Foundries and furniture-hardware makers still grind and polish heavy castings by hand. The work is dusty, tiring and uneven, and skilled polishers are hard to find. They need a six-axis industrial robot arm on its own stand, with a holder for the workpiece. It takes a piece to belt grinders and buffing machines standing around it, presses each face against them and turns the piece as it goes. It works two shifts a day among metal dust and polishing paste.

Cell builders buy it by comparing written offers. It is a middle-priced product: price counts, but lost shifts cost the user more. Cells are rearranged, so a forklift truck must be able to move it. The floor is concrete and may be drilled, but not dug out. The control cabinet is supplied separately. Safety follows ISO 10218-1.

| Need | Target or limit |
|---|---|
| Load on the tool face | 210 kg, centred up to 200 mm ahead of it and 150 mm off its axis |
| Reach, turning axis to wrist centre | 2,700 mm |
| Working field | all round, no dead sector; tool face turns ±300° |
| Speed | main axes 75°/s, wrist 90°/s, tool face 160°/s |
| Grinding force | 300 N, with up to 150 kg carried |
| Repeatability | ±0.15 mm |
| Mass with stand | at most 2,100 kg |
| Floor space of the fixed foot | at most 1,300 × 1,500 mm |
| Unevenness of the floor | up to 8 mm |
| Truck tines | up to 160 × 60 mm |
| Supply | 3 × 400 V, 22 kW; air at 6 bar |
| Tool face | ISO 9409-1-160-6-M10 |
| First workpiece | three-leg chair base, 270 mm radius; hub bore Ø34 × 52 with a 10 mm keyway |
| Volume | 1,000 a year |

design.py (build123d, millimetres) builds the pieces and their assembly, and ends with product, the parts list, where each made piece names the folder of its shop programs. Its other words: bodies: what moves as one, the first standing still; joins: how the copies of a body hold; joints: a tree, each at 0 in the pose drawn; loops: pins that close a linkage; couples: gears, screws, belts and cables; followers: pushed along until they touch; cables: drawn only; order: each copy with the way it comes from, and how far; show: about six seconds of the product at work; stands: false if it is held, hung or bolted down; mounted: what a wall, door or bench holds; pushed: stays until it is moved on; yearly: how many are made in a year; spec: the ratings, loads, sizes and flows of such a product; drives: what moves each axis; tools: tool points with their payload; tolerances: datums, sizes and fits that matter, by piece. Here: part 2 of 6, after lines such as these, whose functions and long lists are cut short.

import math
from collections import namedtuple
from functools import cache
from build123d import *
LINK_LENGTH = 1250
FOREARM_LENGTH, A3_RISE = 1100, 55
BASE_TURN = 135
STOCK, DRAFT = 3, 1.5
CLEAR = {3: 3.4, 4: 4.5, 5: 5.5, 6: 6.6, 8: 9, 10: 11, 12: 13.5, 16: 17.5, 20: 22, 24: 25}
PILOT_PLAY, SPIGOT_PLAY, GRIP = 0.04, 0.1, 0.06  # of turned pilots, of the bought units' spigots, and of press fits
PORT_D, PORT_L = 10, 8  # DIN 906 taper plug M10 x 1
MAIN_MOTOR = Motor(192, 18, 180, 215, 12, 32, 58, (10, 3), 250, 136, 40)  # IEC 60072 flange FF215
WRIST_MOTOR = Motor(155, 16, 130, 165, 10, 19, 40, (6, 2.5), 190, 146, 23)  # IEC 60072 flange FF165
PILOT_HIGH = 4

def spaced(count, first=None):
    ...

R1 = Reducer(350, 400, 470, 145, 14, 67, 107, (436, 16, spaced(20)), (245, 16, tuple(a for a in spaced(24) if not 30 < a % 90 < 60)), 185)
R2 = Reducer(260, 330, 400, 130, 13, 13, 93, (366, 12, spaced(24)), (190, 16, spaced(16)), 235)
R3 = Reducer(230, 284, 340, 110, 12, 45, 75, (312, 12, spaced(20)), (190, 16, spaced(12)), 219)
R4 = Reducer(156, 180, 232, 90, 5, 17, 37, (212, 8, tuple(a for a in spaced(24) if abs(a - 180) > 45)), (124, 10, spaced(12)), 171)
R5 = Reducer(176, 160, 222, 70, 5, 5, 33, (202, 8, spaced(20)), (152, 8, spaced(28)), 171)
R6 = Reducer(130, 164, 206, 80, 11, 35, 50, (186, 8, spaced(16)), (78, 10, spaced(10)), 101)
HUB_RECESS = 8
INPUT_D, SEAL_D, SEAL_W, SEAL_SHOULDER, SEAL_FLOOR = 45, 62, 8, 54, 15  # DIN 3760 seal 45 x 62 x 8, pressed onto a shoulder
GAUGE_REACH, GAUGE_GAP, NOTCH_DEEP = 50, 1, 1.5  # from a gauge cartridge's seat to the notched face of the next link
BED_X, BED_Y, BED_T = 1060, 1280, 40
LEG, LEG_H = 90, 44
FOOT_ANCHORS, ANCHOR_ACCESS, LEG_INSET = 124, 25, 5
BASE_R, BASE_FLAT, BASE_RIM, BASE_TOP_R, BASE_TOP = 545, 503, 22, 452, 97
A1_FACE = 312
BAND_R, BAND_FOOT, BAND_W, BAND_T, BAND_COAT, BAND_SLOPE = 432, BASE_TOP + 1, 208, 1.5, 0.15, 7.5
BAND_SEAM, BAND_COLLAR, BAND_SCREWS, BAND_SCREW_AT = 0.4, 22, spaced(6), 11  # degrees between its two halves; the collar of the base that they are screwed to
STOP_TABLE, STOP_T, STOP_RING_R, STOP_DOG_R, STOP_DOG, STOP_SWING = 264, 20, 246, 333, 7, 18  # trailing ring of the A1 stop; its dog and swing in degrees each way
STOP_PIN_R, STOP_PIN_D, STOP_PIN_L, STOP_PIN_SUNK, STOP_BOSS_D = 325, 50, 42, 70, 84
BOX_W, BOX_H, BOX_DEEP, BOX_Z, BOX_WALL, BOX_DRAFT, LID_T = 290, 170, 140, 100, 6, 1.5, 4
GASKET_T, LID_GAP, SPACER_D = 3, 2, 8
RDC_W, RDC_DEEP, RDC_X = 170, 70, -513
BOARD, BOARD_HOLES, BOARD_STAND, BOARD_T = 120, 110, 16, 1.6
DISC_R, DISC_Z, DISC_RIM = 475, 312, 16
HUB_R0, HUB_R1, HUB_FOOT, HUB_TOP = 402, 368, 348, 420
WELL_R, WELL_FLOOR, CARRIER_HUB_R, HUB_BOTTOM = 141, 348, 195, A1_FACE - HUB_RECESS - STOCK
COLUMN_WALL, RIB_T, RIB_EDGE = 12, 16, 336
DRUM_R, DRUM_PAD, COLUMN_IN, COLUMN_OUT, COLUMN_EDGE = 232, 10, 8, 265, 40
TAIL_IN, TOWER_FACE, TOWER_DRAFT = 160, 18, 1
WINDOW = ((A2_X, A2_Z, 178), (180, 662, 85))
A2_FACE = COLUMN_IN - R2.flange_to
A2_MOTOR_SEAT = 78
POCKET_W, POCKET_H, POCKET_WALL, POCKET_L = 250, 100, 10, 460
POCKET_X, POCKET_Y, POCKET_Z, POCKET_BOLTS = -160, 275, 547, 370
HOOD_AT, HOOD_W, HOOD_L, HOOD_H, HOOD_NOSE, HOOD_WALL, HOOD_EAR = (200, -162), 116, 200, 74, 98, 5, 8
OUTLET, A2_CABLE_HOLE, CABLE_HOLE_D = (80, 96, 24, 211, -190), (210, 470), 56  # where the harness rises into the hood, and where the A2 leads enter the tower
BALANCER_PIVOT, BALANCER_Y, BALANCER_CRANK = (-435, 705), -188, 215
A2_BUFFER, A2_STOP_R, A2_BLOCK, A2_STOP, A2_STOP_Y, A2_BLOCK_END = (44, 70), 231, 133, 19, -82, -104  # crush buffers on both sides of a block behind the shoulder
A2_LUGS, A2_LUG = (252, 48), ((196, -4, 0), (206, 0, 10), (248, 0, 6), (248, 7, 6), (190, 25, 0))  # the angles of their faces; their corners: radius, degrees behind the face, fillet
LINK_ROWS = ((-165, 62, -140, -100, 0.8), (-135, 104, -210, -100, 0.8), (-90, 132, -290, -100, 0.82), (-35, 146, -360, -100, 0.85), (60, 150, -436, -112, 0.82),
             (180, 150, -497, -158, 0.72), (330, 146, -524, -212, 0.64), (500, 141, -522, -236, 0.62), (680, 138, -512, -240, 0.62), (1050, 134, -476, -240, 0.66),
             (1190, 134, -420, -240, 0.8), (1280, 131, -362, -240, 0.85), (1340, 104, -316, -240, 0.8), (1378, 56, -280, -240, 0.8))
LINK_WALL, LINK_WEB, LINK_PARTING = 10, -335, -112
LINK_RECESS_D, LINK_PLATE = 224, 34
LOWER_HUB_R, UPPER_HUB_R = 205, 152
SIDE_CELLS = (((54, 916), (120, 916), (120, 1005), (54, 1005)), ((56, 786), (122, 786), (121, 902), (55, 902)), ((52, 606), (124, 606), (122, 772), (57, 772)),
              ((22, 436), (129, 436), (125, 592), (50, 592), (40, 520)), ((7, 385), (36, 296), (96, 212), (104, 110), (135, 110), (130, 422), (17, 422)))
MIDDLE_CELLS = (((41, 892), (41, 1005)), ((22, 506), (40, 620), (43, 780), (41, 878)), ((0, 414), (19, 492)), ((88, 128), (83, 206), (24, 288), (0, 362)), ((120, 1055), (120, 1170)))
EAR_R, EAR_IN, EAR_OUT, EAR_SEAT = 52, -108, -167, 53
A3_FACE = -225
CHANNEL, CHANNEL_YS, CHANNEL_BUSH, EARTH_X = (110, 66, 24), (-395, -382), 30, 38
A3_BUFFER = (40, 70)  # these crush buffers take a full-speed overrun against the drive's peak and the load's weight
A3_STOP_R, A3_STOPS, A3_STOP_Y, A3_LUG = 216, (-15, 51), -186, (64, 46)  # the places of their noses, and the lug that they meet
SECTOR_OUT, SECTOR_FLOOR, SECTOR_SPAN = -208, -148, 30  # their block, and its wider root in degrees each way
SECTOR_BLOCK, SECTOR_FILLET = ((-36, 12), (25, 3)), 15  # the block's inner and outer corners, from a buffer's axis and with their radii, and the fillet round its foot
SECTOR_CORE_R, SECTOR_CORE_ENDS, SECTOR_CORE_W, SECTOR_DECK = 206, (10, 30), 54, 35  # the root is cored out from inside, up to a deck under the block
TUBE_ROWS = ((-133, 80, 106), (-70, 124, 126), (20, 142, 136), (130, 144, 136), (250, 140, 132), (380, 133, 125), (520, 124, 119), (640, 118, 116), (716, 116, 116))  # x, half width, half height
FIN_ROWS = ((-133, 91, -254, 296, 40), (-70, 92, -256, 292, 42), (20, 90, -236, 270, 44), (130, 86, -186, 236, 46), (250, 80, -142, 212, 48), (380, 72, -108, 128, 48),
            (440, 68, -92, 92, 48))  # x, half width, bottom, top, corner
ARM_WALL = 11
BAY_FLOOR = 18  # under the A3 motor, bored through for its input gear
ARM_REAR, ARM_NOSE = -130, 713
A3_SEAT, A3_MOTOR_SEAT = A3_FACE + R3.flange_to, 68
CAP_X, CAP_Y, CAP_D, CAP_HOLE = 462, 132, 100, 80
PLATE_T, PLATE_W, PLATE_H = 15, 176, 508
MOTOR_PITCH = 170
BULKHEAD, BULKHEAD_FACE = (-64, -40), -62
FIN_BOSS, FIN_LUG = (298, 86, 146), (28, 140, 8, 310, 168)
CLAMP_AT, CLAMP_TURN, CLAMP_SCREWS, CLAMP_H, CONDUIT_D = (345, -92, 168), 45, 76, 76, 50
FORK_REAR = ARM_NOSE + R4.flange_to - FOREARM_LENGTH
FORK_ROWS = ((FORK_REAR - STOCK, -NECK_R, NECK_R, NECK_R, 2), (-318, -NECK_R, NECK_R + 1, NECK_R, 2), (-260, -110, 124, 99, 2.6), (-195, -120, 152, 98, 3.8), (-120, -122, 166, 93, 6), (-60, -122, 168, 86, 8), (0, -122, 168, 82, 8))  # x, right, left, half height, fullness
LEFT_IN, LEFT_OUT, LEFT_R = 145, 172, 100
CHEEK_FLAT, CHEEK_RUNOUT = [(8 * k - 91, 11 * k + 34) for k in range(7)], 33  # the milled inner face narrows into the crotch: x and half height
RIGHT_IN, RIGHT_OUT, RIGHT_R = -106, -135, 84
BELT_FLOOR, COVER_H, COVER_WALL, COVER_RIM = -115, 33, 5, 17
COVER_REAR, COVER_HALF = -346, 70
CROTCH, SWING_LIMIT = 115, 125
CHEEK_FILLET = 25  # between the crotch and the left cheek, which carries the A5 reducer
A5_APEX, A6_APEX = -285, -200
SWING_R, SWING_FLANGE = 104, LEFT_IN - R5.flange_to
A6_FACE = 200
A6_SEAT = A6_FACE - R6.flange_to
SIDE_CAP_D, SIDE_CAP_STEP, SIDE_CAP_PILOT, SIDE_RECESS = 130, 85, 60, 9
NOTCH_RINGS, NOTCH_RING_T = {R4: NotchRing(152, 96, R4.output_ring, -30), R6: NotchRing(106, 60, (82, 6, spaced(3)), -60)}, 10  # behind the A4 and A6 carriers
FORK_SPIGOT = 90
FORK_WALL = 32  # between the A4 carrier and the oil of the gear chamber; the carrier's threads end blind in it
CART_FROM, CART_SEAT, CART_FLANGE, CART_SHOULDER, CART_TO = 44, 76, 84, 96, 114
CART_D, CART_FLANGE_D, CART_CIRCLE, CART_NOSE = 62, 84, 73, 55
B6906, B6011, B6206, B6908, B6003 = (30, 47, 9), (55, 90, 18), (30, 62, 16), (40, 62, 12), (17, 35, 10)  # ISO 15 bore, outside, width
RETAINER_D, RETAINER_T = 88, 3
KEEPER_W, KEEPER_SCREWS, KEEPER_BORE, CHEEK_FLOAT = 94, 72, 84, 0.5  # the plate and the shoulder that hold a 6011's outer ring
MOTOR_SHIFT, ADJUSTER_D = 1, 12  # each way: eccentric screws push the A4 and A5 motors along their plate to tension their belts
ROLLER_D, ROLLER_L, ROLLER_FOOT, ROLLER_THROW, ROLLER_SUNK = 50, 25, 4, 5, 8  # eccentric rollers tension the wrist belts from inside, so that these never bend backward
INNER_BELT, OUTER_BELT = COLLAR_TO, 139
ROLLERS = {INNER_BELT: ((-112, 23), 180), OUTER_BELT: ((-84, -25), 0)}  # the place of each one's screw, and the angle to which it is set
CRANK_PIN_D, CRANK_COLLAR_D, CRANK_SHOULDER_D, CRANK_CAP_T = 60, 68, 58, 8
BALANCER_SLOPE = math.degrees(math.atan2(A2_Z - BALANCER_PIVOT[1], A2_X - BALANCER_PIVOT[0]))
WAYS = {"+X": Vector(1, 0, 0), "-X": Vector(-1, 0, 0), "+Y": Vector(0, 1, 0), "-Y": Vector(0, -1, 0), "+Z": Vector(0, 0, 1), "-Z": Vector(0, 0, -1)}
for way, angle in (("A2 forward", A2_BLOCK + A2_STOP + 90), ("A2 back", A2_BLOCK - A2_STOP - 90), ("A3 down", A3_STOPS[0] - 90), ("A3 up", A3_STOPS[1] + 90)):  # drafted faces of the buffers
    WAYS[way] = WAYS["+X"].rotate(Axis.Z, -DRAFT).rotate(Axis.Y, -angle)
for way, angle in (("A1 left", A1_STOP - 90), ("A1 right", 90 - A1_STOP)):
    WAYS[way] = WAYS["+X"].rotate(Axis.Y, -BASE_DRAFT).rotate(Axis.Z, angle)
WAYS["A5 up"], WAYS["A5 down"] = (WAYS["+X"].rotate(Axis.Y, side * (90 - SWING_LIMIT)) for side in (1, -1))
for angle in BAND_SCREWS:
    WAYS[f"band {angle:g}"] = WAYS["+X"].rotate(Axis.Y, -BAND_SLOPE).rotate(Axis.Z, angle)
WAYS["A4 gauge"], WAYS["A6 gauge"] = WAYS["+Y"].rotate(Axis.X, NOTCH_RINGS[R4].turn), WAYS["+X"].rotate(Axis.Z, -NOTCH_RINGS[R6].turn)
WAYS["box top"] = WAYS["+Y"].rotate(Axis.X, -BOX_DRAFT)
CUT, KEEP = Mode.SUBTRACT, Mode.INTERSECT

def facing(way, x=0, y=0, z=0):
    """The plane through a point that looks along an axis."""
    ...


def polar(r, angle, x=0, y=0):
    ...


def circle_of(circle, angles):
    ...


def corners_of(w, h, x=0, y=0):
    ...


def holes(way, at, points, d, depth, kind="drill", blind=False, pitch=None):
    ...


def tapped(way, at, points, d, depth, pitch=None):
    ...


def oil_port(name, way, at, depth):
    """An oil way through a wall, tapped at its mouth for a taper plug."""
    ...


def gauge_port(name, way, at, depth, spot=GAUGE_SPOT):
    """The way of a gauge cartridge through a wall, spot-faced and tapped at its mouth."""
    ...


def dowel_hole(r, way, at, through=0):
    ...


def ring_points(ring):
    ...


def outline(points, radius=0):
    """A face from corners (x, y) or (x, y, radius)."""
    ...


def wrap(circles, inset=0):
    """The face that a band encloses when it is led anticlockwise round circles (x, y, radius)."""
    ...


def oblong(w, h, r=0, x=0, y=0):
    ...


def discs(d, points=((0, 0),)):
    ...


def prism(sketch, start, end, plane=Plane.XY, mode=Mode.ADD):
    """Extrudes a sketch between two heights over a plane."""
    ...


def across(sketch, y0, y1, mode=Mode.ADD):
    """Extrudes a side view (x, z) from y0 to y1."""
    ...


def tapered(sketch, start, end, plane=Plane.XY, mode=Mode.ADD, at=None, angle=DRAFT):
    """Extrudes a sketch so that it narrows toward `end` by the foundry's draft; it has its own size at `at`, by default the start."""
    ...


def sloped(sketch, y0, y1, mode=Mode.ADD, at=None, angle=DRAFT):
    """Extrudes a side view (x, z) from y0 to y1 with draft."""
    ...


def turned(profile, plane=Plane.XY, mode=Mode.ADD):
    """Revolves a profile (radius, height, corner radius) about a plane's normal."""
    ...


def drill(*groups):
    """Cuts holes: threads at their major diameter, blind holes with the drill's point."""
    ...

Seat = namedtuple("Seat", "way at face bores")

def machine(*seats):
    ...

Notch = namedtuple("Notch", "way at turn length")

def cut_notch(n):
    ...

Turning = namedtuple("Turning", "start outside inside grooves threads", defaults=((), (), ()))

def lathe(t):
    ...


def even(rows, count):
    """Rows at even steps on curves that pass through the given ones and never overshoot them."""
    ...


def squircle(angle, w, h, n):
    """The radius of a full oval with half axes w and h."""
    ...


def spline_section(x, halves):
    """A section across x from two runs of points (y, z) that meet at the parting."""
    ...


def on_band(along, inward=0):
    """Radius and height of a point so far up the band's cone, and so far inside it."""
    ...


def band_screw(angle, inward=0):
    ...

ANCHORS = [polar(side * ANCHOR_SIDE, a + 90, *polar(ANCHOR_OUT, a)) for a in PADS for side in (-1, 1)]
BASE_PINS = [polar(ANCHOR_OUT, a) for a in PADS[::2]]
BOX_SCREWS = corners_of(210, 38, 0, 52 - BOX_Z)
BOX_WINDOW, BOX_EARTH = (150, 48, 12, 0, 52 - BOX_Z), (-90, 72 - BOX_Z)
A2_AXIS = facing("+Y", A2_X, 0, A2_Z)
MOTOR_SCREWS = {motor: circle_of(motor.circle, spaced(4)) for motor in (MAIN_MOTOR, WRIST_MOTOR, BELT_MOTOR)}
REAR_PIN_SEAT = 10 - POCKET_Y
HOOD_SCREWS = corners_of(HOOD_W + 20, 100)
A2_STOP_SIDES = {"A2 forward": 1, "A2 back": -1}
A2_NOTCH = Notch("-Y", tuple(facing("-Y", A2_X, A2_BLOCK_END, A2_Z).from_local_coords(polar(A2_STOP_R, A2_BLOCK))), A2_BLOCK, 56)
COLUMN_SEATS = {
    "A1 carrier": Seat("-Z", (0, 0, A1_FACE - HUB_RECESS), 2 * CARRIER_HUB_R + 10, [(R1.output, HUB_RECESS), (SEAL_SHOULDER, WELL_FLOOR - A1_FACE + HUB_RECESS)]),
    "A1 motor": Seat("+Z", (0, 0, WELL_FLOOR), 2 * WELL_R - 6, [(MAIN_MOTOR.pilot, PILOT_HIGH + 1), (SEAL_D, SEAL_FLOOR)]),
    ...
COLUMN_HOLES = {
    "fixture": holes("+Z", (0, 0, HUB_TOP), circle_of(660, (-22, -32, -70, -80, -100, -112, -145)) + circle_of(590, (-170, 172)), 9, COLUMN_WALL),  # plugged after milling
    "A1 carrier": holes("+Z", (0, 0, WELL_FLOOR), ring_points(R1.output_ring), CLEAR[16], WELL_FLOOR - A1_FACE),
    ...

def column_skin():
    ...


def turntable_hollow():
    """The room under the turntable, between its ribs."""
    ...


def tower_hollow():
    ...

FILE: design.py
@cache
def column_casting():
    cored = SEAL_SHOULDER / 2 - STOCK
    with BuildPart() as column:
        add(column_skin())
        prism(discs(2 * CARRIER_HUB_R), HUB_BOTTOM, DISC_Z)
        tapered(discs(STOP_BOSS_D, [(-STOP_PIN_R, 0)]), DISC_Z, HUB_BOTTOM, at=HUB_BOTTOM)
        add(turntable_hollow(), mode=CUT)
        add(tower_hollow(), mode=CUT)
        across(wrap(WINDOW), COLUMN_OUT - 30, COLUMN_OUT + 1, CUT)
        fillet(column.edges(Select.LAST).group_by(Axis.Y)[-1], 8)
        turned([(0, HUB_BOTTOM), (R1.output / 2 - STOCK, HUB_BOTTOM), (R1.output / 2 - STOCK, A1_FACE - STOCK), (cored, A1_FACE - STOCK), (cored - 1, WELL_FLOOR + STOCK),
                (WELL_R, WELL_FLOOR + STOCK), (WELL_R + 2, HUB_TOP + 1), (0, HUB_TOP + 1)], mode=CUT)
        turned([(0, COLUMN_IN - STOCK), (R2.body / 2 - STOCK, COLUMN_IN - STOCK), (R2.body / 2 - STOCK - 1, A2_MOTOR_SEAT - 29, 1.5), (cored, A2_MOTOR_SEAT - 29),
                (cored - 1, A2_MOTOR_SEAT + STOCK), (0, A2_MOTOR_SEAT + STOCK)], A2_AXIS, CUT)
        tapered(oblong(*OUTLET), HUB_TOP - COLUMN_WALL - 1, HUB_TOP + 1, mode=CUT)
        across(discs(CABLE_HOLE_D, [A2_CABLE_HOLE]), COLUMN_IN - 1, COLUMN_IN + TOWER_FACE + 1, CUT)
    return column.part


def make_rotating_column():
    with BuildPart() as column:
        add(column_casting())
        across(discs(COLUMN_SEATS["balancer"].face, [BALANCER_PIVOT]), -POCKET_Y, REAR_PIN_SEAT, CUT)
        machine(*COLUMN_SEATS.values())
        cut_notch(A2_NOTCH)
        drill(*COLUMN_HOLES.values())
    return column.part


# ================================================================ link arm
EAR = polar(BALANCER_CRANK, 180 + BALANCER_SLOPE)
LINK_PADS, LINK_PAD_Y, LINK_DRAINS = (336, 498), -536, [(side * x, z) for x, z in ((75, 400), (25, 840)) for side in (-1, 1)]
HUB_BOSS = polar(212, -52)
LINK_POCKETS = [[(side * x, z) for x, z in cell] for cell in SIDE_CELLS for side in (-1, 1)] + [[*cell, *((-x, z) for x, z in cell[::-1])] for cell in MIDDLE_CELLS]
A2_GAUGE, A3_GAUGE_R, A3_LUG_FACE = polar(A2_STOP_R, A2_BLOCK + 20), 287, -168
A3_NOTCH = Notch("+Y", (0, A3_LUG_FACE, LINK_LENGTH - A3_GAUGE_R + 38), 90, 112)
LINK_SEATS = {
    "A2 carrier": Seat("+Y", (0, A2_FACE + HUB_RECESS, 0), 520, [(R2.output, HUB_RECESS)]),
    "A3 carrier": Seat("+Y", (0, A3_FACE + HUB_RECESS, LINK_LENGTH), 2 * UPPER_HUB_R + 6, [(R3.output, HUB_RECESS)]),
    "A2 screws": Seat("-Y", (0, A2_FACE - LINK_PLATE, 0), LINK_RECESS_D - 5, []),
    "A3 screws": Seat("-Y", (0, A3_FACE - LINK_PLATE, LINK_LENGTH), LINK_RECESS_D - 5, []),
    "ear": Seat("-Y", (EAR[0], EAR_OUT, EAR[1]), CRANK_COLLAR_D + 8, [(CRANK_PIN_D, EAR_SEAT)]),
    "lug": Seat("+Y", A3_NOTCH.at, 126, []),
}
LINK_HOLES = {
    "fixture": holes("+Y", (0, LINK_WEB, 0), [(x, -z) for x, z in LINK_DRAINS], 9, LINK_WALL + 2),  # they drain the channel too
    "back fixture": holes("-Y", (0, -526, 0), LINK_DRAINS, 9, 44),
    "A2 carrier": holes("+Y", (0, A2_FACE, 0), ring_points(R2.output_ring), CLEAR[16], LINK_PLATE),
    "A3 carrier": holes("+Y", (0, A3_FACE, LINK_LENGTH), ring_points(R3.output_ring), CLEAR[16], LINK_PLATE),
    "A2 oil": holes("+Y", (0, A2_FACE, 0), [(0, 0)], 16, LINK_PLATE, "tap", pitch=1.5),
    "A3 oil": holes("+Y", (0, A3_FACE, LINK_LENGTH), [(0, 0)], 16, LINK_PLATE, "tap", pitch=1.5),
    "ear": holes("-Y", (EAR[0], EAR_OUT + EAR_SEAT, EAR[1]), [(0, 0)], 9, EAR_IN - EAR_OUT - EAR_SEAT),  # lets the air out as the crank pin goes in
    "earth": tapped("-Y", LINK_SEATS["A3 screws"].at, [(EARTH_X, 0)], 6, 12),
    "pads": tapped("-Y", (0, LINK_PAD_Y, 0), [(x, z) for x in (-62, 62) for z in LINK_PADS], 8, 12),
    "A2 dowel": dowel_hole(R2, "+Y", (0, A2_FACE, 0)),
    "A3 dowel": dowel_hole(R3, "+Y", (0, A3_FACE, LINK_LENGTH)),
    **gauge_port("gauge", "-Y", (A2_GAUGE[0], A2_BLOCK_END - GAUGE_REACH, A2_GAUGE[1]), GAUGE_REACH + EAR_IN - A2_BLOCK_END, 40),
}


def link_section(z, w, back, face, share, wall=0):
    """Drafted flanks, bevelled shoulders and a flat back."""
    depth = face - back
    knee, flat, r = face - 0.58 * depth, share * w, min(depth, 2 * w)
    top = LINK_WEB - wall if wall else face
    lower = max(knee - top + 0.14 * depth, 0)  # behind the web, the hollow's knee moves along the bevel
    half = [(w - wall - 0.02 * (face - top), top, 0.04 * r), (w - wall - 0.02 * depth - 0.8 * lower * (w - flat) / (knee - back), knee - lower, 0.25 * r), (flat - 0.7 * wall, back + wall, 0.14 * r - wall)]
    return Plane.XY.offset(z) * outline(half + [(-x, y, c) for x, y, c in half[::-1]])


def link_recess(z, floor):
    return turned([(0, -floor + STOCK), (LINK_RECESS_D / 2, -floor + STOCK, 2), (LINK_RECESS_D / 2 + 3, 580), (0, 580)], facing("-Y", z=z), Mode.PRIVATE)


@cache
def link_channel():
    """The harness's way up the back of the link arm, from one screw recess to the other."""
    with BuildPart() as room:
        loft([link_section(*row, LINK_WALL) for row in even(LINK_ROWS, 26) if 160 < row[0] < 1140])
        for span, y in zip(((70, 270), (1040, 1180)), CHANNEL_YS):
            prism(oblong(*CHANNEL, 0, y), *span)
        add(link_recess(0, A2_FACE - LINK_PLATE))
        add(link_recess(LINK_LENGTH, A3_FACE - LINK_PLATE))
    return room.part


def link_pocket(corners):
    """A pocket between the ribs; it narrows from the ribbed face down to the web."""
    faces = [row[3] for row in even(LINK_ROWS, 52) if min(z for _, z in corners) - 40 < row[0] < max(z for _, z in corners)]
    with BuildPart(mode=Mode.PRIVATE) as pocket:
        sloped(outline(list(dict.fromkeys(corners)), 8), max(faces) + 2, LINK_WEB, at=sum(faces) / len(faces))
        fillet(pocket.faces().sort_by(Axis.Y)[0].edges(), 3)
    return pocket.part


@cache
def link_skin():
    low, high = A2_FACE + HUB_RECESS + STOCK, A3_FACE + HUB_RECESS + STOCK
    with BuildPart() as link:
        loft([link_section(*row) for row in even(LINK_ROWS, 26)])
        add([link_pocket(cell) for cell in LINK_POCKETS], mode=CUT)
        turned([(0, A2_FACE + STOCK), (R2.output / 2 - STOCK, A2_FACE + STOCK), (R2.output / 2 - STOCK, low), (LOWER_HUB_R - 1, low), (LOWER_HUB_R, -118, 10), (152, -134, 30), (126, -176), (0, -176)], facing("+Y"))
        turned([(0, A3_FACE + STOCK), (R3.output / 2 - STOCK, A3_FACE + STOCK), (R3.output / 2 - STOCK, high), (UPPER_HUB_R - 1, high), (UPPER_HUB_R, -258, 14), (118, -296), (0, -296)],
               facing("+Y", z=LINK_LENGTH))
        sloped(wrap([(*EAR, EAR_R), (-150, EAR[1], 64)]), EAR_IN, EAR_OUT + 3)  # crank of the counterbalance
        sloped(discs(CRANK_COLLAR_D + 4, [EAR]), EAR_OUT + 3, EAR_OUT - STOCK)
        sloped(discs(CRANK_PIN_D - 2 * STOCK, [EAR]), EAR_OUT - STOCK, EAR_OUT + EAR_SEAT - STOCK, CUT, EAR_OUT + EAR_SEAT / 2)
        for face, side in zip(A2_LUGS, A2_STOP_SIDES.values()):  # they meet the A2 buffers
            for y in (low, LINK_PARTING - 5):
                sloped(outline([(*polar(r, face + side * a), corner) for r, a, corner in A2_LUG[::side]]), LINK_PARTING, y)
        sloped(oblong(*A3_LUG, 6, 0, LINK_LENGTH - A3_STOP_R - 4), -260, A3_LUG_FACE + STOCK, at=A3_STOP_Y)  # meets the A3 buffers
        sloped(oblong(18, 94, 6, 0, A3_NOTCH.at[2]), LINK_WEB, A3_LUG_FACE + STOCK, at=A3_LUG_FACE)  # carries the A3 notch
        sloped(wrap([(*A2_GAUGE, 19), (0.7 * A2_GAUGE[0], 0.7 * A2_GAUGE[1], 23)]), EAR_IN, A2_BLOCK_END - GAUGE_REACH - STOCK)
        for y in (-150, -100):
            sloped(discs(46, [HUB_BOSS]), LINK_PARTING, y)
        for z in LINK_PADS:
            loft([Plane.XZ.offset(-y) * wrap([(-62, z, r), (62, z, r)]) for y, r in ((-505, 23), (LINK_PAD_Y, 20))])
    return link.part


def make_link_arm():
    with BuildPart() as link:
        add(link_skin())
        add(link_channel(), mode=CUT)
        machine(*LINK_SEATS.values())
        cut_notch(A3_NOTCH)
        drill(*LINK_HOLES.values())
    return link.part


# ================================================================ forearm
A3_AXIS = facing("+Y", z=A3_RISE)
PLATE_SCREWS = [(side * y, z) for side in (-1, 1) for y, z in ((76, -170), (76, -85), (76, 0), (76, 85), (76, 170), (34, -240), (34, 240))]
ARM_OPENING = (128, 452, 50)
A3_STOP_SIDES = {"A3 down": (A3_STOPS[0], 1), "A3 up": (A3_STOPS[1], -1)}
A3_BUFFERS = {way: polar(A3_BUFFER[1], a + side * 90, *polar(A3_STOP_R, a, 0, A3_RISE)) for way, (a, side) in A3_STOP_SIDES.items()}
A3_GAUGE, FIXTURE_LUG = polar(A3_GAUGE_R, -68, 0, A3_RISE), (134, -198)  # low enough for the gauge to pass under the fin
A4_GAUGE = tuple(Vector(ARM_NOSE + R4.flange_to - R4.high - NOTCH_RING_T / 2, 0, 0) + WAYS["A4 gauge"] * (NOTCH_RINGS[R4].outside / 2 + GAUGE_REACH))
ARM_SEATS = {
    "A3 case": Seat("-Y", (0, A3_SEAT, A3_RISE), R3.flange + 10, [(R3.body, 37)]),
    "A3 seal": Seat("-Y", (0, A3_SEAT + 42, A3_RISE), 84, [(SEAL_D, SEAL_W + 2), (SEAL_SHOULDER, 24)]),
    "A3 motor": Seat("+Y", (0, A3_MOTOR_SEAT, A3_RISE), 0, [(MAIN_MOTOR.pilot, PILOT_HIGH + 1), (SEAL_SHOULDER, BAY_FLOOR + STOCK)]),
    "cap": Seat("+Y", (CAP_X, CAP_Y, 0), CAP_D + 14, [(CAP_HOLE, 26)]),
    "A4 case": Seat("+X", (ARM_NOSE, 0, 0), R4.flange + 8, [(R4.body, 20)]),
    "bearing": Seat("-X", (BULKHEAD_FACE, 0, 0), 0, [B6011[1:], (KEEPER_BORE, BULKHEAD[1] - BULKHEAD_FACE)]),
}
ARM_HOLES = {
    "fixture": holes("-X", (BULKHEAD[0], 0, 0), corners_of(60, 116) + circle_of(128, (90, 270)), 9, BULKHEAD[1] - BULKHEAD[0]),  # they vent the tube too
    "side fixture": holes("-Y", (0, A3_SEAT + 4, 0), [FIXTURE_LUG, (CAP_X, 22), (CAP_X, -22)], 9, 40),
    "A3 case": tapped("-Y", ARM_SEATS["A3 case"].at, ring_points(R3.case_ring), 12, 28),
    "A3 motor": holes("+Y", ARM_SEATS["A3 motor"].at, MOTOR_SCREWS[MAIN_MOTOR], 12, 18, "tap"),
    "A4 case": tapped("+X", ARM_SEATS["A4 case"].at, ring_points(R4.case_ring), 8, 18),
    "plate": tapped("-X", (ARM_REAR, 0, 0), PLATE_SCREWS, 8, 17),
    "plate pin": holes("-X", (ARM_REAR, 0, 0), [(-76, -128), (76, 128)], 6, 9, "ream", True),
    "clamp": tapped("+Z", CLAMP_AT, circle_of(CLAMP_SCREWS, spaced(2, CLAMP_TURN)), 8, 18),
    **{way: tapped(way, (x, A3_STOP_Y, z), [(0, 0)], 10, 18) for way, (x, z) in A3_BUFFERS.items()},
    **oil_port("A3 oil", "+Z", (0, A3_SEAT + 37, A3_RISE + R3.flange / 2 + 3), 36),
    **gauge_port("A3 gauge", "+Y", (A3_GAUGE[0], A3_LUG_FACE + GAUGE_REACH, A3_GAUGE[1]), 28),
    **gauge_port("A4 gauge", "A4 gauge", A4_GAUGE, 34, 32),
    "keeper": tapped("-X", (BULKHEAD_FACE, 0, 0), corners_of(KEEPER_SCREWS, KEEPER_SCREWS), 5, 11),
    "fin": tapped("+Y", FIN_BOSS, [(0, 0)], 6, 12),
    "datum": holes("+Y", (112, 87, -128), [(0, 0)], 8, 4, blind=True),
}
MOTOR_BAY = 204  # square pocket of the A3 motor


def tube_section(x, w, h, wall):
    half = [((w - wall) * c, (h - wall) * s) for c, s in circle_of(2, range(-90, 91, 15))]
    return spline_section(x, [half, [(-y, z) for y, z in half[::-1]]])


def fin_section(x, w, bottom, top, corner, wall):
    half = [(w - wall, bottom + wall + 3, corner - wall), (w - wall, top - wall - 3, corner - wall)]
    return Plane.YZ.offset(x) * outline([(0, bottom + wall, 200), *half, (0, top - wall, 200), *((-y, z, r) for y, z, r in half[::-1])])


def arm_body(wall=0):
    """A round tube that flows into an upright fin, or the room inside them."""
    with BuildPart(mode=Mode.PRIVATE) as body:
        loft([tube_section(*row, wall) for row in even(TUBE_ROWS, 9)])
        loft([fin_section(*row, wall) for row in even(FIN_ROWS, 9)])
        if not wall:
            fillet(body.edges(Select.NEW), 14)
    return body.part


def motor_bay(more=0, floor=A3_MOTOR_SEAT + STOCK):
    """The pocket in which the A3 motor lies; its front wall slopes away."""
    side = MOTOR_BAY + 2 * more
    return loft([Plane.XZ.offset(-y) * oblong(side + run + flare, side + flare, 14 + more, run / 2, A3_RISE) for y, run, flare in ((floor, 0, 0), (190, 140, 8))], mode=Mode.PRIVATE)

@cache
def arm_skin():
    with BuildPart() as arm:
        add(arm_body())
        turned([(0, A3_SEAT - STOCK), (R3.flange / 2 + 1, A3_SEAT - STOCK), (R3.flange / 2 + 3, -96, 8), (0, -96)], A3_AXIS)
        split(bisect_by=Plane.YZ.offset(-R3.flange / 2))  # the flat on which it stands to be milled
        across(discs(R3.flange - 12, [(0, A3_RISE)]) & oblong(400, 500, 0, ARM_REAR + 206), -100, -60)
        loft([Plane.XY.offset(z) * (Pos(CLAMP_AT[0], y) * Rot(0, 0, CLAMP_TURN) * oblong(104, w, 14)) for z, y, w in ((40, -72, 50), (CLAMP_AT[2], CLAMP_AT[1], 44))])  # pad for the conduit clamp
        turned([(0, 90), (CAP_D / 2 + 12, 90), (CAP_D / 2 + 3, CAP_Y + STOCK), (0, CAP_Y + STOCK)], facing("+Y", CAP_X))
        middle = sum(A3_STOPS) / 2
        root = [(*polar(r, middle + side * SECTOR_SPAN, 0, A3_RISE), corner) for r, side, corner in ((160, -1, 4), (248, -1, 4), (278, 0, 200), (248, 1, 24), (160, 1, 4), (164, 0, 140))]
        block = [(*polar(out, a, *A3_BUFFERS[way]), corner) for way, (a, side) in A3_STOP_SIDES.items() for out, corner in SECTOR_BLOCK[::side]]
        with BuildPart() as sector:  # carries the A3 buffers; its root runs into the reducer's seat
            across(discs(2 * R3.flange, [(0, A3_RISE)]), -50, SECTOR_FLOOR)
            sloped(outline(block), -50, SECTOR_OUT, at=A3_STOP_Y)
            fillet(sector.edges(Select.NEW).group_by(Axis.Y)[0], SECTOR_FILLET)
            sloped(outline(root), 0, SECTOR_OUT - 1, KEEP, SECTOR_FLOOR)
        across(wrap([(76, -184, 34), (*A3_GAUGE, 17), (*FIXTURE_LUG, 12), (56, -90, 70)]), A3_SEAT + 4, A3_LUG_FACE + GAUGE_REACH - 2)
        turned([(0, -4), (13.5, -4), (13, STOCK), (0, STOCK)], facing("+Y", *ARM_HOLES["A3 gauge"].points[0]))
        turned([(0, -20), (29, -20), (13, STOCK), (0, STOCK)], facing("A4 gauge", *A4_GAUGE))
        sloped(oblong(*FIN_LUG), 0, FIN_BOSS[1] - 6)  # keeps the conduit from sliding down the fin
        turned([(0, -16), (15, -16), (12, 0, 2), (0, 0)], facing("+Y", *FIN_BOSS))  # for the clip of a user's cable
        add(motor_bay(), mode=CUT)
    return arm.part


@cache
def arm_hollow():
    nose = R4.body / 2 - STOCK
    with BuildPart() as room:
        add(arm_body(ARM_WALL))
        prism(oblong(400, 600), ARM_REAR + 26, ARM_NOSE - 76, Plane.YZ, KEEP)
        add(motor_bay(ARM_WALL + 4, A3_MOTOR_SEAT - BAY_FLOOR), mode=CUT)
        turned([(0, -200), (R3.flange / 2, -200), (R3.flange / 2, -88), (0, -88)], A3_AXIS, CUT)
        with BuildPart() as pocket:
            sloped(wrap([(*polar(SECTOR_CORE_R, a, 0, A3_RISE), SECTOR_CORE_W / 2) for a in SECTOR_CORE_ENDS]), -30, SECTOR_FLOOR + SECTOR_DECK)
            fillet(pocket.faces().sort_by(Axis.Y)[0].edges(), 8)
        prism(oblong(400, 150), *BULKHEAD, Plane.YZ, CUT)
        prism(oblong(*ARM_OPENING), ARM_REAR - 80, ARM_REAR + 20, Plane.YZ)
        prism(oblong(98, ARM_OPENING[1] - 6, 44), ARM_REAR, ARM_REAR + 34, Plane.YZ)
        turned([(0, BULKHEAD[0] - 5), (KEEPER_BORE / 2 - STOCK, BULKHEAD[0] - 5), (KEEPER_BORE / 2 - STOCK, ARM_NOSE - 90), (nose + 6, ARM_NOSE - 90), (nose + 6, ARM_NOSE - 17), (nose, ARM_NOSE - 17),
                (nose, ARM_NOSE + 80), (0, ARM_NOSE + 80)], Plane.YZ)
        turned([(0, -260), (R3.body / 2 - STOCK, -260), (R3.body / 2 - STOCK, A3_SEAT + 39), (SEAL_SHOULDER / 2 - STOCK, A3_SEAT + 39),
                (SEAL_SHOULDER / 2 - STOCK, 100), (0, 100)], A3_AXIS)
        across(discs(CAP_HOLE - 2 * STOCK, [(CAP_X, 0)]), 60, 190)
    return room.part


def make_forearm():
    with BuildPart() as arm:
        add(arm_skin())
        add(arm_hollow(), mode=CUT)
        prism(oblong(190, 620), ARM_REAR - STOCK - 1, ARM_REAR, Plane.YZ, CUT)
        across(oblong(MOTOR_BAY - 4, MOTOR_BAY - 4, 14, 0, A3_RISE), A3_MOTOR_SEAT, A3_MOTOR_SEAT + STOCK + 1, CUT)
        prism(oblong(KEEPER_W + 2, KEEPER_W + 2, 12), BULKHEAD[0], BULKHEAD_FACE, Plane.YZ, CUT)
        machine(*ARM_SEATS.values())
        drill(*ARM_HOLES.values())
    return arm.part


# ================================================================ wrist housings
COVER = ((0, 0, RIGHT_R), (COVER_REAR + 34, COVER_HALF - 34, 34), (COVER_REAR + 34, 34 - COVER_HALF, 34))
COVER_SCREWS = [polar(RIGHT_R - 9, a) for a in (-90, -45, 0, 45, 90)] + [(x, side * (RIGHT_R - 9 + x * 0.045)) for x in (-78, -156, -234, -312) for side in (-1, 1)]
CART_SCREWS = circle_of(CART_CIRCLE, spaced(4))
APEXES = [(A5_APEX, 0), (A6_APEX, 0)]
CROTCH_SLOPE = 180 - SWING_LIMIT
A5_BUFFER = polar(60, SWING_LIMIT, -CROTCH / math.sin(math.radians(CROTCH_SLOPE)))
A5_GAUGE, GAUGE_RECESS = (-124, SWING_FLANGE + GAUGE_REACH, 0), (34, 70)
A5_NOTCH = Notch("+Y", (A5_GAUGE[0] - 3, SWING_FLANGE, 0), 0, 22)
A6_GAUGE = tuple(Vector(0, 0, R6.high - A6_FACE + NOTCH_RING_T / 2) + WAYS["A6 gauge"] * (NOTCH_RINGS[R6].outside / 2 + GAUGE_REACH))  # turned forward to clear the A5 flange
CHEEK_FACE, CHEEK_BOSS, ROLLER_BOSS = -CART_TO - CHEEK_FLOAT, 4 - CART_SHOULDER, -96
FORK_OIL, FORK_OIL_Z = (-240, 45), 102
CHAMBER_FROM = FORK_REAR + FORK_WALL
FORK_SEATS = {
    "input": Seat("-X", (A5_APEX - CART_SEAT, 0, 0), FORK_SPIGOT + 12, [(CART_D, CHAMBER_FROM + STOCK - A5_APEX + CART_SEAT)]),
    "A5 cross": Seat("-Y", (A5_APEX, -CART_SEAT, 0), 0, [(CART_D, 34)]),
    "A6 cross": Seat("-Y", (A6_APEX, -CART_SEAT, 0), 0, [(CART_D, 34)]),
    "bearing": Seat("-Y", (0, CHEEK_FACE, 0), 128, [(B6011[1], B6011[2] + 2 * CHEEK_FLOAT), (KEEPER_BORE + 1, CHEEK_BOSS - CHEEK_FACE)]),
    "roller": Seat("-Y", (ROLLERS[INNER_BELT][0][0], ROLLER_FOOT - INNER_BELT, ROLLERS[INNER_BELT][0][1]), 36, []),
    "side cap": Seat("+Y", (0, LEFT_OUT, 0), 0, [(R5.output - 2, SIDE_RECESS), (SIDE_CAP_PILOT, LEFT_OUT - LEFT_IN + STOCK)]),
}
FORK_HOLES = {
    "fixture": holes("-Y", (0, BELT_FLOOR, 0), [*circle_of(R5.output_ring[0], (135, 225)), (A5_GAUGE[0], 0)], 9, RIGHT_IN - BELT_FLOOR),  # plugged after milling
    "A4 carrier": tapped("-X", (FORK_REAR, 0, 0), ring_points(R4.output_ring), 10, 23),
    "input": tapped("-X", FORK_SEATS["input"].at, CART_SCREWS, 5, 10),
    "A5 cross": tapped("-Y", FORK_SEATS["A5 cross"].at, CART_SCREWS, 5, 10),
    "A6 cross": tapped("-Y", FORK_SEATS["A6 cross"].at, CART_SCREWS, 5, 10),
    **{f"roller {plane}": holes("-Y", (0, ROLLER_FOOT - plane, 0), [at], 6, 17, "tap", plane == OUTER_BELT) for plane, (at, _) in ROLLERS.items()},
    "keeper": tapped("-Y", (0, CHEEK_FACE, 0), circle_of(KEEPER_SCREWS * math.sqrt(2), spaced(4, 0)), 5, 11),
    "A4 dowel": dowel_hole(R4, "-X", (FORK_REAR, 0, 0)),
    "A5 dowel": dowel_hole(R5, "+Y", (0, LEFT_OUT - SIDE_RECESS, 0), LEFT_OUT - SIDE_RECESS - LEFT_IN),
    "cover": tapped("-Y", (0, RIGHT_OUT, 0), COVER_SCREWS, 6, 15),
    "A5 carrier": holes("+Y", (0, LEFT_OUT - SIDE_RECESS, 0), ring_points(R5.output_ring), CLEAR[8], LEFT_OUT - SIDE_RECESS - LEFT_IN),
    **{f"oil {way}": holes(way, (*FORK_OIL, side * FORK_OIL_Z), [(0, 0)], PORT_D, 19, "tap", pitch=1) for way, side in (("+Z", 1), ("-Z", -1))},
    **gauge_port("gauge", "+Y", A5_GAUGE, A5_GAUGE[1] - LEFT_IN + 2 * STOCK),
    **{way: holes(way, (A5_BUFFER[0], 0, side * A5_BUFFER[1]), [(0, 0)], 6, 12, "tap") for way, side in (("A5 up", 1), ("A5 down", -1))},
}


def fork_section(x, right, left, half, n, wall=0):
    points = [polar(squircle(a, (left - right) / 2 - wall, half - wall, n), a, (left + right) / 2) for a in range(0, 361, 9)]
    return spline_section(x, [points[:21], points[20:40] + points[:1]])


def crotch(more=0):
    """The side view of the room in which the swing housing turns."""
    tip = -(CROTCH + more) / math.sin(math.radians(CROTCH_SLOPE))
    x, z = polar(200, 180 - CROTCH_SLOPE, tip)
    return outline([(tip, 0, 30 - more), (x, z), (200, z), (200, -z), (x, -z)])


def gauge_recess():
    w, h = GAUGE_RECESS
    return wrap([(A5_GAUGE[0], side * (h - w) / 2, w / 2) for side in (-1, 1)])


@cache
def fork_skin():
    with BuildPart() as fork:
        loft([fork_section(*row) for row in even(FORK_ROWS, 20)])
        turned([(0, LEFT_IN - STOCK), (LEFT_R, LEFT_IN - STOCK), (LEFT_R - 1, LEFT_OUT, 9), (0, LEFT_OUT)], facing("+Y"))
        across(wrap(COVER), RIGHT_OUT - STOCK, -70)
        with BuildPart(mode=CUT) as gap:
            across(crotch(), RIGHT_IN, LEFT_IN - STOCK)
            fillet([e for e in gap.faces().sort_by(Axis.Y)[-1].edges() if e.center().X < -CROTCH], CHEEK_FILLET)
        turned([(0, BELT_FLOOR), (64, BELT_FLOOR), (56, CHEEK_BOSS, 3), (0, CHEEK_BOSS)], facing("+Y"))
        across(discs(20, [ROLLERS[INNER_BELT][0]]), BELT_FLOOR, ROLLER_BOSS)
        across(wrap(COVER, COVER_RIM), RIGHT_OUT - STOCK, BELT_FLOOR, CUT)
        across(wrap([(*p, CART_FLANGE_D / 2 - 2) for p in APEXES]), BELT_FLOOR, -CART_SEAT - STOCK, CUT)
        across(discs(FORK_SEATS["bearing"].face - 2), CHEEK_FACE - STOCK, BELT_FLOOR)
        across(discs(20, [ROLLERS[OUTER_BELT][0]]), RIGHT_OUT - STOCK, BELT_FLOOR)
        turned([(0, -FORK_OIL_Z), (12, -FORK_OIL_Z), (15, 8 - FORK_OIL_Z), (15, FORK_OIL_Z - 8), (12, FORK_OIL_Z), (0, FORK_OIL_Z)], facing("+Z", *FORK_OIL))
        prism(discs(FORK_SPIGOT + 2 * STOCK), A5_APEX - CART_SEAT - STOCK, FORK_REAR, Plane.YZ)
    return fork.part


@cache
def fork_hollow():
    """The gear chamber and the cored bores."""
    with BuildPart() as room:
        loft([fork_section(*row, 13) for row in even(FORK_ROWS, 12)])
        prism(outline([(CHAMBER_FROM, -CART_FROM + 1), (-100, -CART_FROM + 1), (-100, 130), (CHAMBER_FROM, 130)]), -120, 120, mode=KEEP)
        across(crotch(12), -130, 180, CUT)
        prism(discs(CART_D - 2 * STOCK), FORK_REAR - 70, A5_APEX, Plane.YZ)
        across(discs(CART_D - 2 * STOCK, APEXES), -190, -30)
        across(discs(KEEPER_BORE - 2 * STOCK), RIGHT_OUT, 0)
        across(discs(SIDE_CAP_PILOT - 2 * STOCK), 0, LEFT_OUT + 10)
    return room.part


def make_wrist_fork():
    spigot = A5_APEX - CART_SEAT
    with BuildPart() as fork:
        add(fork_skin())
        add(fork_hollow(), mode=CUT)
        turned([(FORK_SPIGOT / 2 - PILOT_PLAY / 2, spigot - STOCK), (110, spigot - STOCK), (110, FORK_REAR), (FORK_SPIGOT / 2 - PILOT_PLAY / 2, FORK_REAR)], Plane.YZ, CUT)
        across(wrap([(*p, CART_FLANGE_D / 2 + 1) for p in APEXES]), BELT_FLOOR - 1, -CART_SEAT, CUT)
        across(oblong(800, 300), RIGHT_OUT - STOCK, RIGHT_OUT, CUT)
        for x, half in CHEEK_FLAT:
            prism(wrap([(LEFT_IN - CHEEK_RUNOUT, z, CHEEK_RUNOUT) for z in (-half, half)]), x, LEFT_R + 1, Plane.YZ, CUT)
        across(gauge_recess(), A5_GAUGE[1], LEFT_OUT, CUT)
        machine(*FORK_SEATS.values())
        drill(*FORK_HOLES.values())
    return fork.part


SWING_SEATS = {
    "A5 case": Seat("+Y", (0, SWING_FLANGE, 0), R5.flange + 8, [(R5.body, 42)]),
    "lug": Seat("+Y", A5_NOTCH.at, 44, []),
    "cartridge": Seat("-Y", (0, -CART_SEAT, 0), 104, [(CART_D, 34)]),
    "A6 case": Seat("-Z", (0, 0, -A6_SEAT), R6.flange + 8, [(R6.body, 32)]),
    "bearing": Seat("-Z", (0, 0, -CART_FROM - B6206[2]), RETAINER_D + 4, [(B6206[1], B6206[2])]),
}
SWING_OIL = 40  # the set screw of the A5 input gear is reached through the filler
SWING_HOLES = {
    "A5 case": holes("+Y", SWING_SEATS["A5 case"].at, ring_points(R5.case_ring), 8, 18, "tap", True),
    "cartridge": tapped("-Y", SWING_SEATS["cartridge"].at, CART_SCREWS, 5, 10),
    "A6 case": tapped("-Z", SWING_SEATS["A6 case"].at, ring_points(R6.case_ring), 8, 18),
    "retainer": tapped("-Z", SWING_SEATS["bearing"].at, CART_SCREWS, 5, 11),
    "oil": holes("+Z", (0, SWING_OIL, SWING_R + 2), [(0, 0)], PORT_D, 21, "tap", pitch=1),
    "drain": holes("-X", (-SWING_R - 2, SWING_OIL, 0), [(0, 0)], PORT_D, 21, "tap", pitch=1),  # lowest with the wrist straight
    **gauge_port("gauge", "A6 gauge", A6_GAUGE, 26, 33),
}


@cache
def swing_skin():
    with BuildPart() as swing:
        turned([(0, -CART_SEAT - STOCK), (48, -CART_SEAT - STOCK), (84, -52, 45), (90, 4, 8), (SWING_R - 3, 14, 14), (SWING_R - 1, 84, 3), (R5.flange / 2, 86, 3), (R5.flange / 2, SWING_FLANGE + STOCK),
                (0, SWING_FLANGE + STOCK)], facing("+Y"))
        turned([(0, 20), (70, 20), (78, 62, 30), (R6.flange / 2 - 3, 102, 20), (R6.flange / 2 - 2, 126, 2), (R6.flange / 2, 129, 2), (R6.flange / 2, A6_SEAT + STOCK), (0, A6_SEAT + STOCK)], facing("-Z"))
        for way in ("+Z", "-X"):  # bosses of filler and drain
            turned([(0, 80), (20, 80), (17, SWING_R + 2), (0, SWING_R + 2)], facing(way, y=SWING_OIL))
        turned([(0, 100), (13, 100), (11, 135, 2), (0, 135)], facing("-X", y=SWING_FLANGE - 9))  # carries the A5 notch
        for way, deep in (("A6 gauge", 10), ("+X", 40), ("-X", 2 * STOCK)):  # pad of the A6 gauge cartridge, with its stock
            extrude(facing("A6 gauge", *A6_GAUGE) * discs(22), amount=deep, dir=-WAYS[way])
    return swing.part


@cache
def swing_hollow():
    cored = CART_D / 2 - STOCK
    with BuildPart() as room:
        turned([(0, 1 - CART_FROM), (66, 1 - CART_FROM, 16), (76, 12, 20), (87, 26, 14), (87, SWING_FLANGE - 40, 8), (0, SWING_FLANGE - 40)], facing("+Y"))
        turned([(0, CART_FROM), (56, CART_FROM), (56, 82, 10), (R6.body / 2 - STOCK, 108, 10), (R6.body / 2 - STOCK, A6_SEAT + 60), (0, A6_SEAT + 60)], facing("-Z"))
        prism(oblong(200, 136), -CART_FROM - B6206[2] - STOCK, 3 - CART_FROM, mode=CUT)  # web of the A6 input bearing
        turned([(0, -140), (cored, -140), (cored, SWING_FLANGE - 42), (R5.body / 2 - STOCK, SWING_FLANGE - 42), (R5.body / 2 - STOCK, SWING_FLANGE + 60),
                (0, SWING_FLANGE + 60)], facing("+Y"))
        prism(discs(2 * cored), -80, -34)
    return room.part


def make_swing_housing():
    with BuildPart() as swing:
        add(swing_skin())
        add(swing_hollow(), mode=CUT)
        machine(*SWING_SEATS.values())
        cut_notch(A5_NOTCH)
        drill(*SWING_HOLES.values())
    return swing.part


COVER_SEAT, COVER_SPOT = 24, 12
COVER_HOLES = {"screw": holes("+Z", (0, 0, COVER_SEAT), COVER_SCREWS, CLEAR[6], COVER_SEAT)}


def cover_dome(inset, bottom, top, edge):
    with BuildPart(mode=Mode.PRIVATE) as dome:
        extrude(Plane.XY.offset(bottom) * wrap(COVER, inset), amount=top - bottom, taper=4)
        fillet(dome.faces().sort_by(Axis.Z)[-1].edges(), edge)
    return dome.part


def cover_skin():
    return cover_dome(0, -STOCK, COVER_H, 18)


def cover_hollow():
    with BuildPart() as room:
        add(cover_dome(COVER_WALL + 3, -STOCK, COVER_H - COVER_WALL, 12))
        prism(discs(16, COVER_SCREWS), -STOCK, COVER_H, mode=CUT)
    return room.part


def make_belt_cover():
    with BuildPart() as cover:
        add(cover_skin())
        add(cover_hollow(), mode=CUT)
        split(bisect_by=Plane.XY)
        prism(discs(COVER_SPOT, COVER_SCREWS), COVER_SEAT, COVER_H, mode=CUT)
        drill(*COVER_HOLES.values())
    return cover.part


# ================================================================ bed, band, boxes
FEET = corners_of(BED_X - LEG - 2 * LEG_INSET, BED_Y - LEG - 2 * LEG_INSET)
BED_HOLES = {
    "anchor": holes("+Z", (0, 0, BED_T), [tuple(Vector(p).rotate(Axis.Z, BASE_TURN))[:2] for p in ANCHORS], 24, BED_T, "tap"),
    "pin": holes("+Z", (0, 0, BED_T), [tuple(Vector(p).rotate(Axis.Z, BASE_TURN))[:2] for p in BASE_PINS], 20, BED_T, "ream"),
    "access": holes("+Z", (0, 0, BED_T), [(x - math.copysign(FOOT_ANCHORS / 2, x), y) for x, y in FEET], ANCHOR_ACCESS, BED_T),
}
LEG_HOLE = holes("+Z", (0, 0, LEG_H), [(0, 0)], 24, LEG_H, "tap")
POCKET_HOLES = holes("-Y", (0, -POCKET_W / 2, 0), [(side * POCKET_BOLTS / 2, 0) for side in (-1, 1)], CLEAR[20], POCKET_WALL)
POCKET_ACCESS = holes("+Y", (0, POCKET_W / 2, 0), circle_of(POCKET_BOLTS, (0, 180)), 32, POCKET_WALL)  # for the key; plugged flush
STOP_PIN = Turning(-STOP_PIN_SUNK, [(STOP_PIN_D - PILOT_PLAY, STOP_PIN_L)], [(CLEAR[12], STOP_PIN_L - 12), (20, STOP_PIN_L)])


def bed_outline():
    return oblong(BED_X, BED_Y, 8)


def make_bed_plate():
    with BuildPart() as bed:
        prism(bed_outline(), 0, BED_T)
        drill(*BED_HOLES.values())
    return bed.part


def make_bed_leg():
    with BuildPart() as leg:
        prism(oblong(LEG, LEG), 0, LEG_H)
        drill(LEG_HOLE)
    return leg.part


def make_fork_pocket():
    with BuildPart() as pocket:
        prism(oblong(POCKET_W, POCKET_H, 2 * POCKET_WALL), -POCKET_L / 2, POCKET_L / 2, Plane.YZ)
        prism(oblong(POCKET_W - 2 * POCKET_WALL, POCKET_H - 2 * POCKET_WALL, POCKET_WALL), -POCKET_L / 2, POCKET_L / 2, Plane.YZ, CUT)
        drill(POCKET_HOLES, POCKET_ACCESS)
    return pocket.part


def lever_outline():
    with BuildSketch(mode=Mode.PRIVATE) as lever:
        Circle(STOP_RING_R)
        add(outline([(0, 0), (*polar(STOP_DOG_R, -STOP_DOG), 3), (*polar(STOP_DOG_R, STOP_DOG), 3)]))
        fillet([lever.vertices().sort_by_distance((*polar(STOP_RING_R, a), 0))[0] for a in (-STOP_DOG, STOP_DOG)], 3)
        Circle(R1.body / 2 + 0.3, mode=CUT)
    return lever.sketch


def make_stop_lever():  # the trailing stop that lets A1 turn more than once: a ring round the reducer, whose dog the stop pin takes along to a buffer
    with BuildPart() as lever:
        prism(lever_outline(), 0, STOP_T)
    return lever.part


def make_stop_pin():
    with BuildPart() as pin:
        lathe(STOP_PIN)
    return pin.part


BAND_HOLES = [holes(*band_screw(a), [(0, 0)], CLEAR[5] + 1, 2 * BAND_T) for a in BAND_SCREWS[:3]]


def make_cable_band():  # one half; it comes off sideways to open the energy chain, the A1 stop and the oil plugs
    section = outline([on_band(0), on_band(BAND_W), on_band(BAND_W, BAND_T), on_band(0, BAND_T)])
    with BuildPart() as band:
        revolve(Plane.XZ.rotated((0, 0, BAND_SEAM / 2)) * section, Axis.Z, 180 - BAND_SEAM)
        drill(*BAND_HOLES)
    return band.part


HOOD_HOLES = holes("+Z", (0, 0, HOOD_EAR), HOOD_SCREWS, CLEAR[6], HOOD_EAR)
# the hood drops over the laid harness; its ports are open below: the wall, the place in it, and width, height and the height of the lead
CONDUIT_PORT, TWIN_PORT = (62, 82, 52), (42, 42, 26)
HOOD_PORTS = {"conduit": ("-Y", (0, (HOOD_WALL - HOOD_L) / 2), CONDUIT_PORT), "A1": ("-X", ((HOOD_WALL - HOOD_W) / 2, 0), TWIN_PORT), "A2": ("+Y", (10, (HOOD_L - HOOD_WALL) / 2), TWIN_PORT)}


def port_plane(name):
    way, at, _ = HOOD_PORTS[name]
    return Plane(Plane(at, x_dir=WAYS["+Z"].cross(WAYS[way]), z_dir=WAYS[way]).location * Rot(-DRAFT, 0, 0))


def port_outline(size, more=0):
    w, h = size[0] / 2 + more, size[1] + more
    return outline([(w + 1, 0), (w - 1, h, 8 + more), (1 - w, h, 8 + more), (-w - 1, 0)])


def hood_body(wall=0):
    """It is high over the conduit, and low where the counterbalance's eye swings over it."""
    end = HOOD_L / 2 + 1
    with BuildPart(mode=Mode.PRIVATE) as body:
        tapered(oblong(HOOD_W - 2 * wall, HOOD_L - 2 * wall, 18 - wall), 0, HOOD_NOSE + 1)
        prism(outline([(-end, 0), (end, 0), (end, HOOD_H - wall), (60 - end, HOOD_H - wall, 60), (-end, HOOD_NOSE - wall)]), -HOOD_W, HOOD_W, Plane.YZ, KEEP)
        fillet([edge for edge in body.edges() if edge.bounding_box().min.Z > 1 and edge.length < HOOD_W - 24 or edge.length > HOOD_W and edge.center().Z > 1], 8 - wall)
    return body.part


@cache
def hood_casting():
    with BuildPart() as hood:
        add(hood_body())
        for x, y in HOOD_SCREWS[::2]:
            tapered(wrap([(x, y, 10), (-x, y, 10)]), 0, HOOD_EAR)
        add(hood_body(HOOD_WALL), mode=CUT)
        for name, (_, _, size) in HOOD_PORTS.items():
            prism(port_outline(size), -HOOD_WALL, HOOD_WALL, port_plane(name), CUT)
    return hood.part


def make_cable_hood():
    with BuildPart() as hood:
        add(hood_casting())
        drill(HOOD_HOLES)
    return hood.part


BOX_LID_SCREWS, RDC_LID_SCREWS = corners_of(BOX_W - 22, BOX_H - 22), corners_of(RDC_W - 22, RDC_W - 22)
RDC_ON_BOX = (BOX_W / 2, 0, -RDC_X - BASE_TOP_R)
RDC_SCREWS, RDC_WINDOW = corners_of(70, 76), (32, 48, 10, -52, 0)
BOX_HOLES = {
    "lid": tapped("+Z", (0, 0, BOX_DEEP), BOX_LID_SCREWS, 5, 11),
    "base": holes("-Z", (0, 0, 0), [(x, -y) for x, y in BOX_SCREWS], CLEAR[8], BOX_WALL),
    "earth": holes("+Z", (0, 0, BOX_WALL), [BOX_EARTH], CLEAR[6], BOX_WALL),
    "converter box": holes("+X", RDC_ON_BOX, RDC_SCREWS, 5, BOX_WALL + 4, "tap"),
    "top": holes("box top", (0, BOX_H / 2, BOX_DEEP + STOCK), [(side * 30, 60) for side in (-1, 1)], 5, BOX_WALL, "tap"),  # for the bracket of a user's supply lines
}
RDC_HOLES = {
    "lid": tapped("+Z", (0, 0, RDC_DEEP), RDC_LID_SCREWS, 5, 11),
    "box": holes("-Z", (0, 0, 0), RDC_SCREWS, CLEAR[5], BOX_WALL),
    "board": tapped("+Z", (0, 0, BOX_WALL + BOARD_STAND), corners_of(BOARD_HOLES, BOARD_HOLES), 3, 8),
}


def box_skin(w, h, deep):
    return extrude(Plane.XY.offset(deep + STOCK) * oblong(w, h, 10), amount=-deep - STOCK, taper=BOX_DRAFT, mode=Mode.PRIVATE)


def box_mouth(w, h, lid_screws):
    """The opening of a box, with a post in each corner."""
    x, y = w / 2 - BOX_WALL, h / 2 - BOX_WALL
    px, py = lid_screws[0][0] - 8, lid_screws[0][1] - 8
    corner = [(x, py, 6), (px, py, 5), (px, y, 6)]
    return outline([(i * a, j * b, r) for i, j in ((1, 1), (-1, 1), (-1, -1), (1, -1)) for a, b, r in corner[::i * j]])


def box_hollow(w, h, deep, lid_screws):
    return extrude(Plane.XY.offset(deep + STOCK) * box_mouth(w, h, lid_screws), amount=BOX_WALL - deep - STOCK, taper=BOX_DRAFT, mode=Mode.PRIVATE)


@cache
def connector_box_casting():
    side = facing("+X", *RDC_ON_BOX)
    with BuildPart() as box:
        add(box_skin(BOX_W, BOX_H, BOX_DEEP))
        add(box_hollow(BOX_W, BOX_H, BOX_DEEP, BOX_LID_SCREWS), mode=CUT)
        prism(oblong(140, 104, 8), -5, 0, side)
        prism(oblong(*RDC_WINDOW), -14, 0, side, CUT)
        prism(oblong(*BOX_WINDOW), 0, BOX_WALL, mode=CUT)
    return box.part


def make_connector_box():
    with BuildPart() as box:
        add(connector_box_casting())
        split(bisect_by=Plane.XY.offset(BOX_DEEP), keep=Keep.BOTTOM)
        drill(*BOX_HOLES.values())
    return box.part


@cache
def converter_box_casting():
    with BuildPart() as box:
        add(box_skin(RDC_W, RDC_W, RDC_DEEP))
        add(box_hollow(RDC_W, RDC_W, RDC_DEEP, RDC_LID_SCREWS), mode=CUT)
        for p in corners_of(BOARD_HOLES, BOARD_HOLES):
            turned([(0, 0), (5, 0), (4, BOARD_STAND), (0, BOARD_STAND)], facing("+Z", *p, BOX_WALL))
        prism(oblong(*RDC_WINDOW), 0, BOX_WALL, mode=CUT)
    return box.part


def make_converter_box():
    with BuildPart() as box:
        add(converter_box_casting())
        split(bisect_by=Plane.XY.offset(RDC_DEEP), keep=Keep.BOTTOM)
        drill(*RDC_HOLES.values())
    return box.part


X30_AT, X30_CUT, X30_SCREWS = (-10, 20), (72, 86), (65, 110)  # size 32B industrial connector
X31_AT, AIR_AT, RELIEF_AT = (-90, 14), (104, 14), (104, -40)
# Purge air comes at 6 bar. A filter and a 0.5 mm orifice let 14 l/min into the boxes, which leave through the entry grommet at 15 mbar;
# should that hole clog, the relief valve opens at 50 mbar, 0.2 kN on the plate
THROTTLE_L, ORIFICE_D = 24, 0.5
CONNECTOR_HOLES = {
    "X30": holes("+Z", (*X30_AT, LID_T), corners_of(*X30_SCREWS), 5, LID_T, "tap"),
    "X31": holes("+Z", (*X31_AT, LID_T), [(0, 0)], 20, LID_T, "tap", pitch=1),
    "air": holes("+Z", (*AIR_AT, LID_T), [(0, 0)], 16, LID_T, "tap", pitch=1),
    "relief": holes("+Z", (*RELIEF_AT, LID_T), [(0, 0)], 16, LID_T, "tap", pitch=1),
}


def connector_plate_outline():
    return oblong(BOX_W, BOX_H, 10) - discs(CLEAR[5], BOX_LID_SCREWS) - oblong(*X30_CUT, 3, *X30_AT)


def converter_lid_outline():
    return oblong(RDC_W, RDC_W, 10) - discs(CLEAR[5], RDC_LID_SCREWS)


def make_connector_plate():
    with BuildPart() as plate:
        prism(connector_plate_outline(), 0, LID_T)
        drill(*CONNECTOR_HOLES.values())
    return plate.part


def make_converter_lid():
    with BuildPart() as lid:
        prism(converter_lid_outline(), 0, LID_T)
    return lid.part


def gasket_outline(w, h, lid_screws):
    return oblong(w, h, 10) - box_mouth(w, h, lid_screws) - discs(SPACER_D, lid_screws)


def make_connector_gasket():
    with BuildPart() as gasket:
        prism(gasket_outline(BOX_W, BOX_H, BOX_LID_SCREWS), 0, GASKET_T)
    return gasket.part


def make_converter_gasket():
    with BuildPart() as gasket:
        prism(gasket_outline(RDC_W, RDC_W, RDC_LID_SCREWS), 0, GASKET_T)
    return gasket.part


def make_resolver_board():
    with BuildPart() as board:
        prism(oblong(BOARD, BOARD), 0, BOARD_T)
        prism(discs(3.2, corners_of(BOARD_HOLES, BOARD_HOLES)), 0, BOARD_T, mode=CUT)
    return board.part

# ================================================================ wrist drive
WRIST_MOTORS = {"A4": MOTOR_PITCH, "A6": 0, "A5": -MOTOR_PITCH}
PLATE_SUNK, CUP_D, CUP_FLANGE = 8.5, 124, 8
PLATE_SEATS = [Seat("+Z", (0, y, PLATE_T), 0, [(WRIST_MOTOR.pilot + 2 * MOTOR_SHIFT, PLATE_T)] if y else [(WRIST_MOTOR.pilot, CUP_FLANGE), (CUP_D, PLATE_T)]) for y in WRIST_MOTORS.values()]
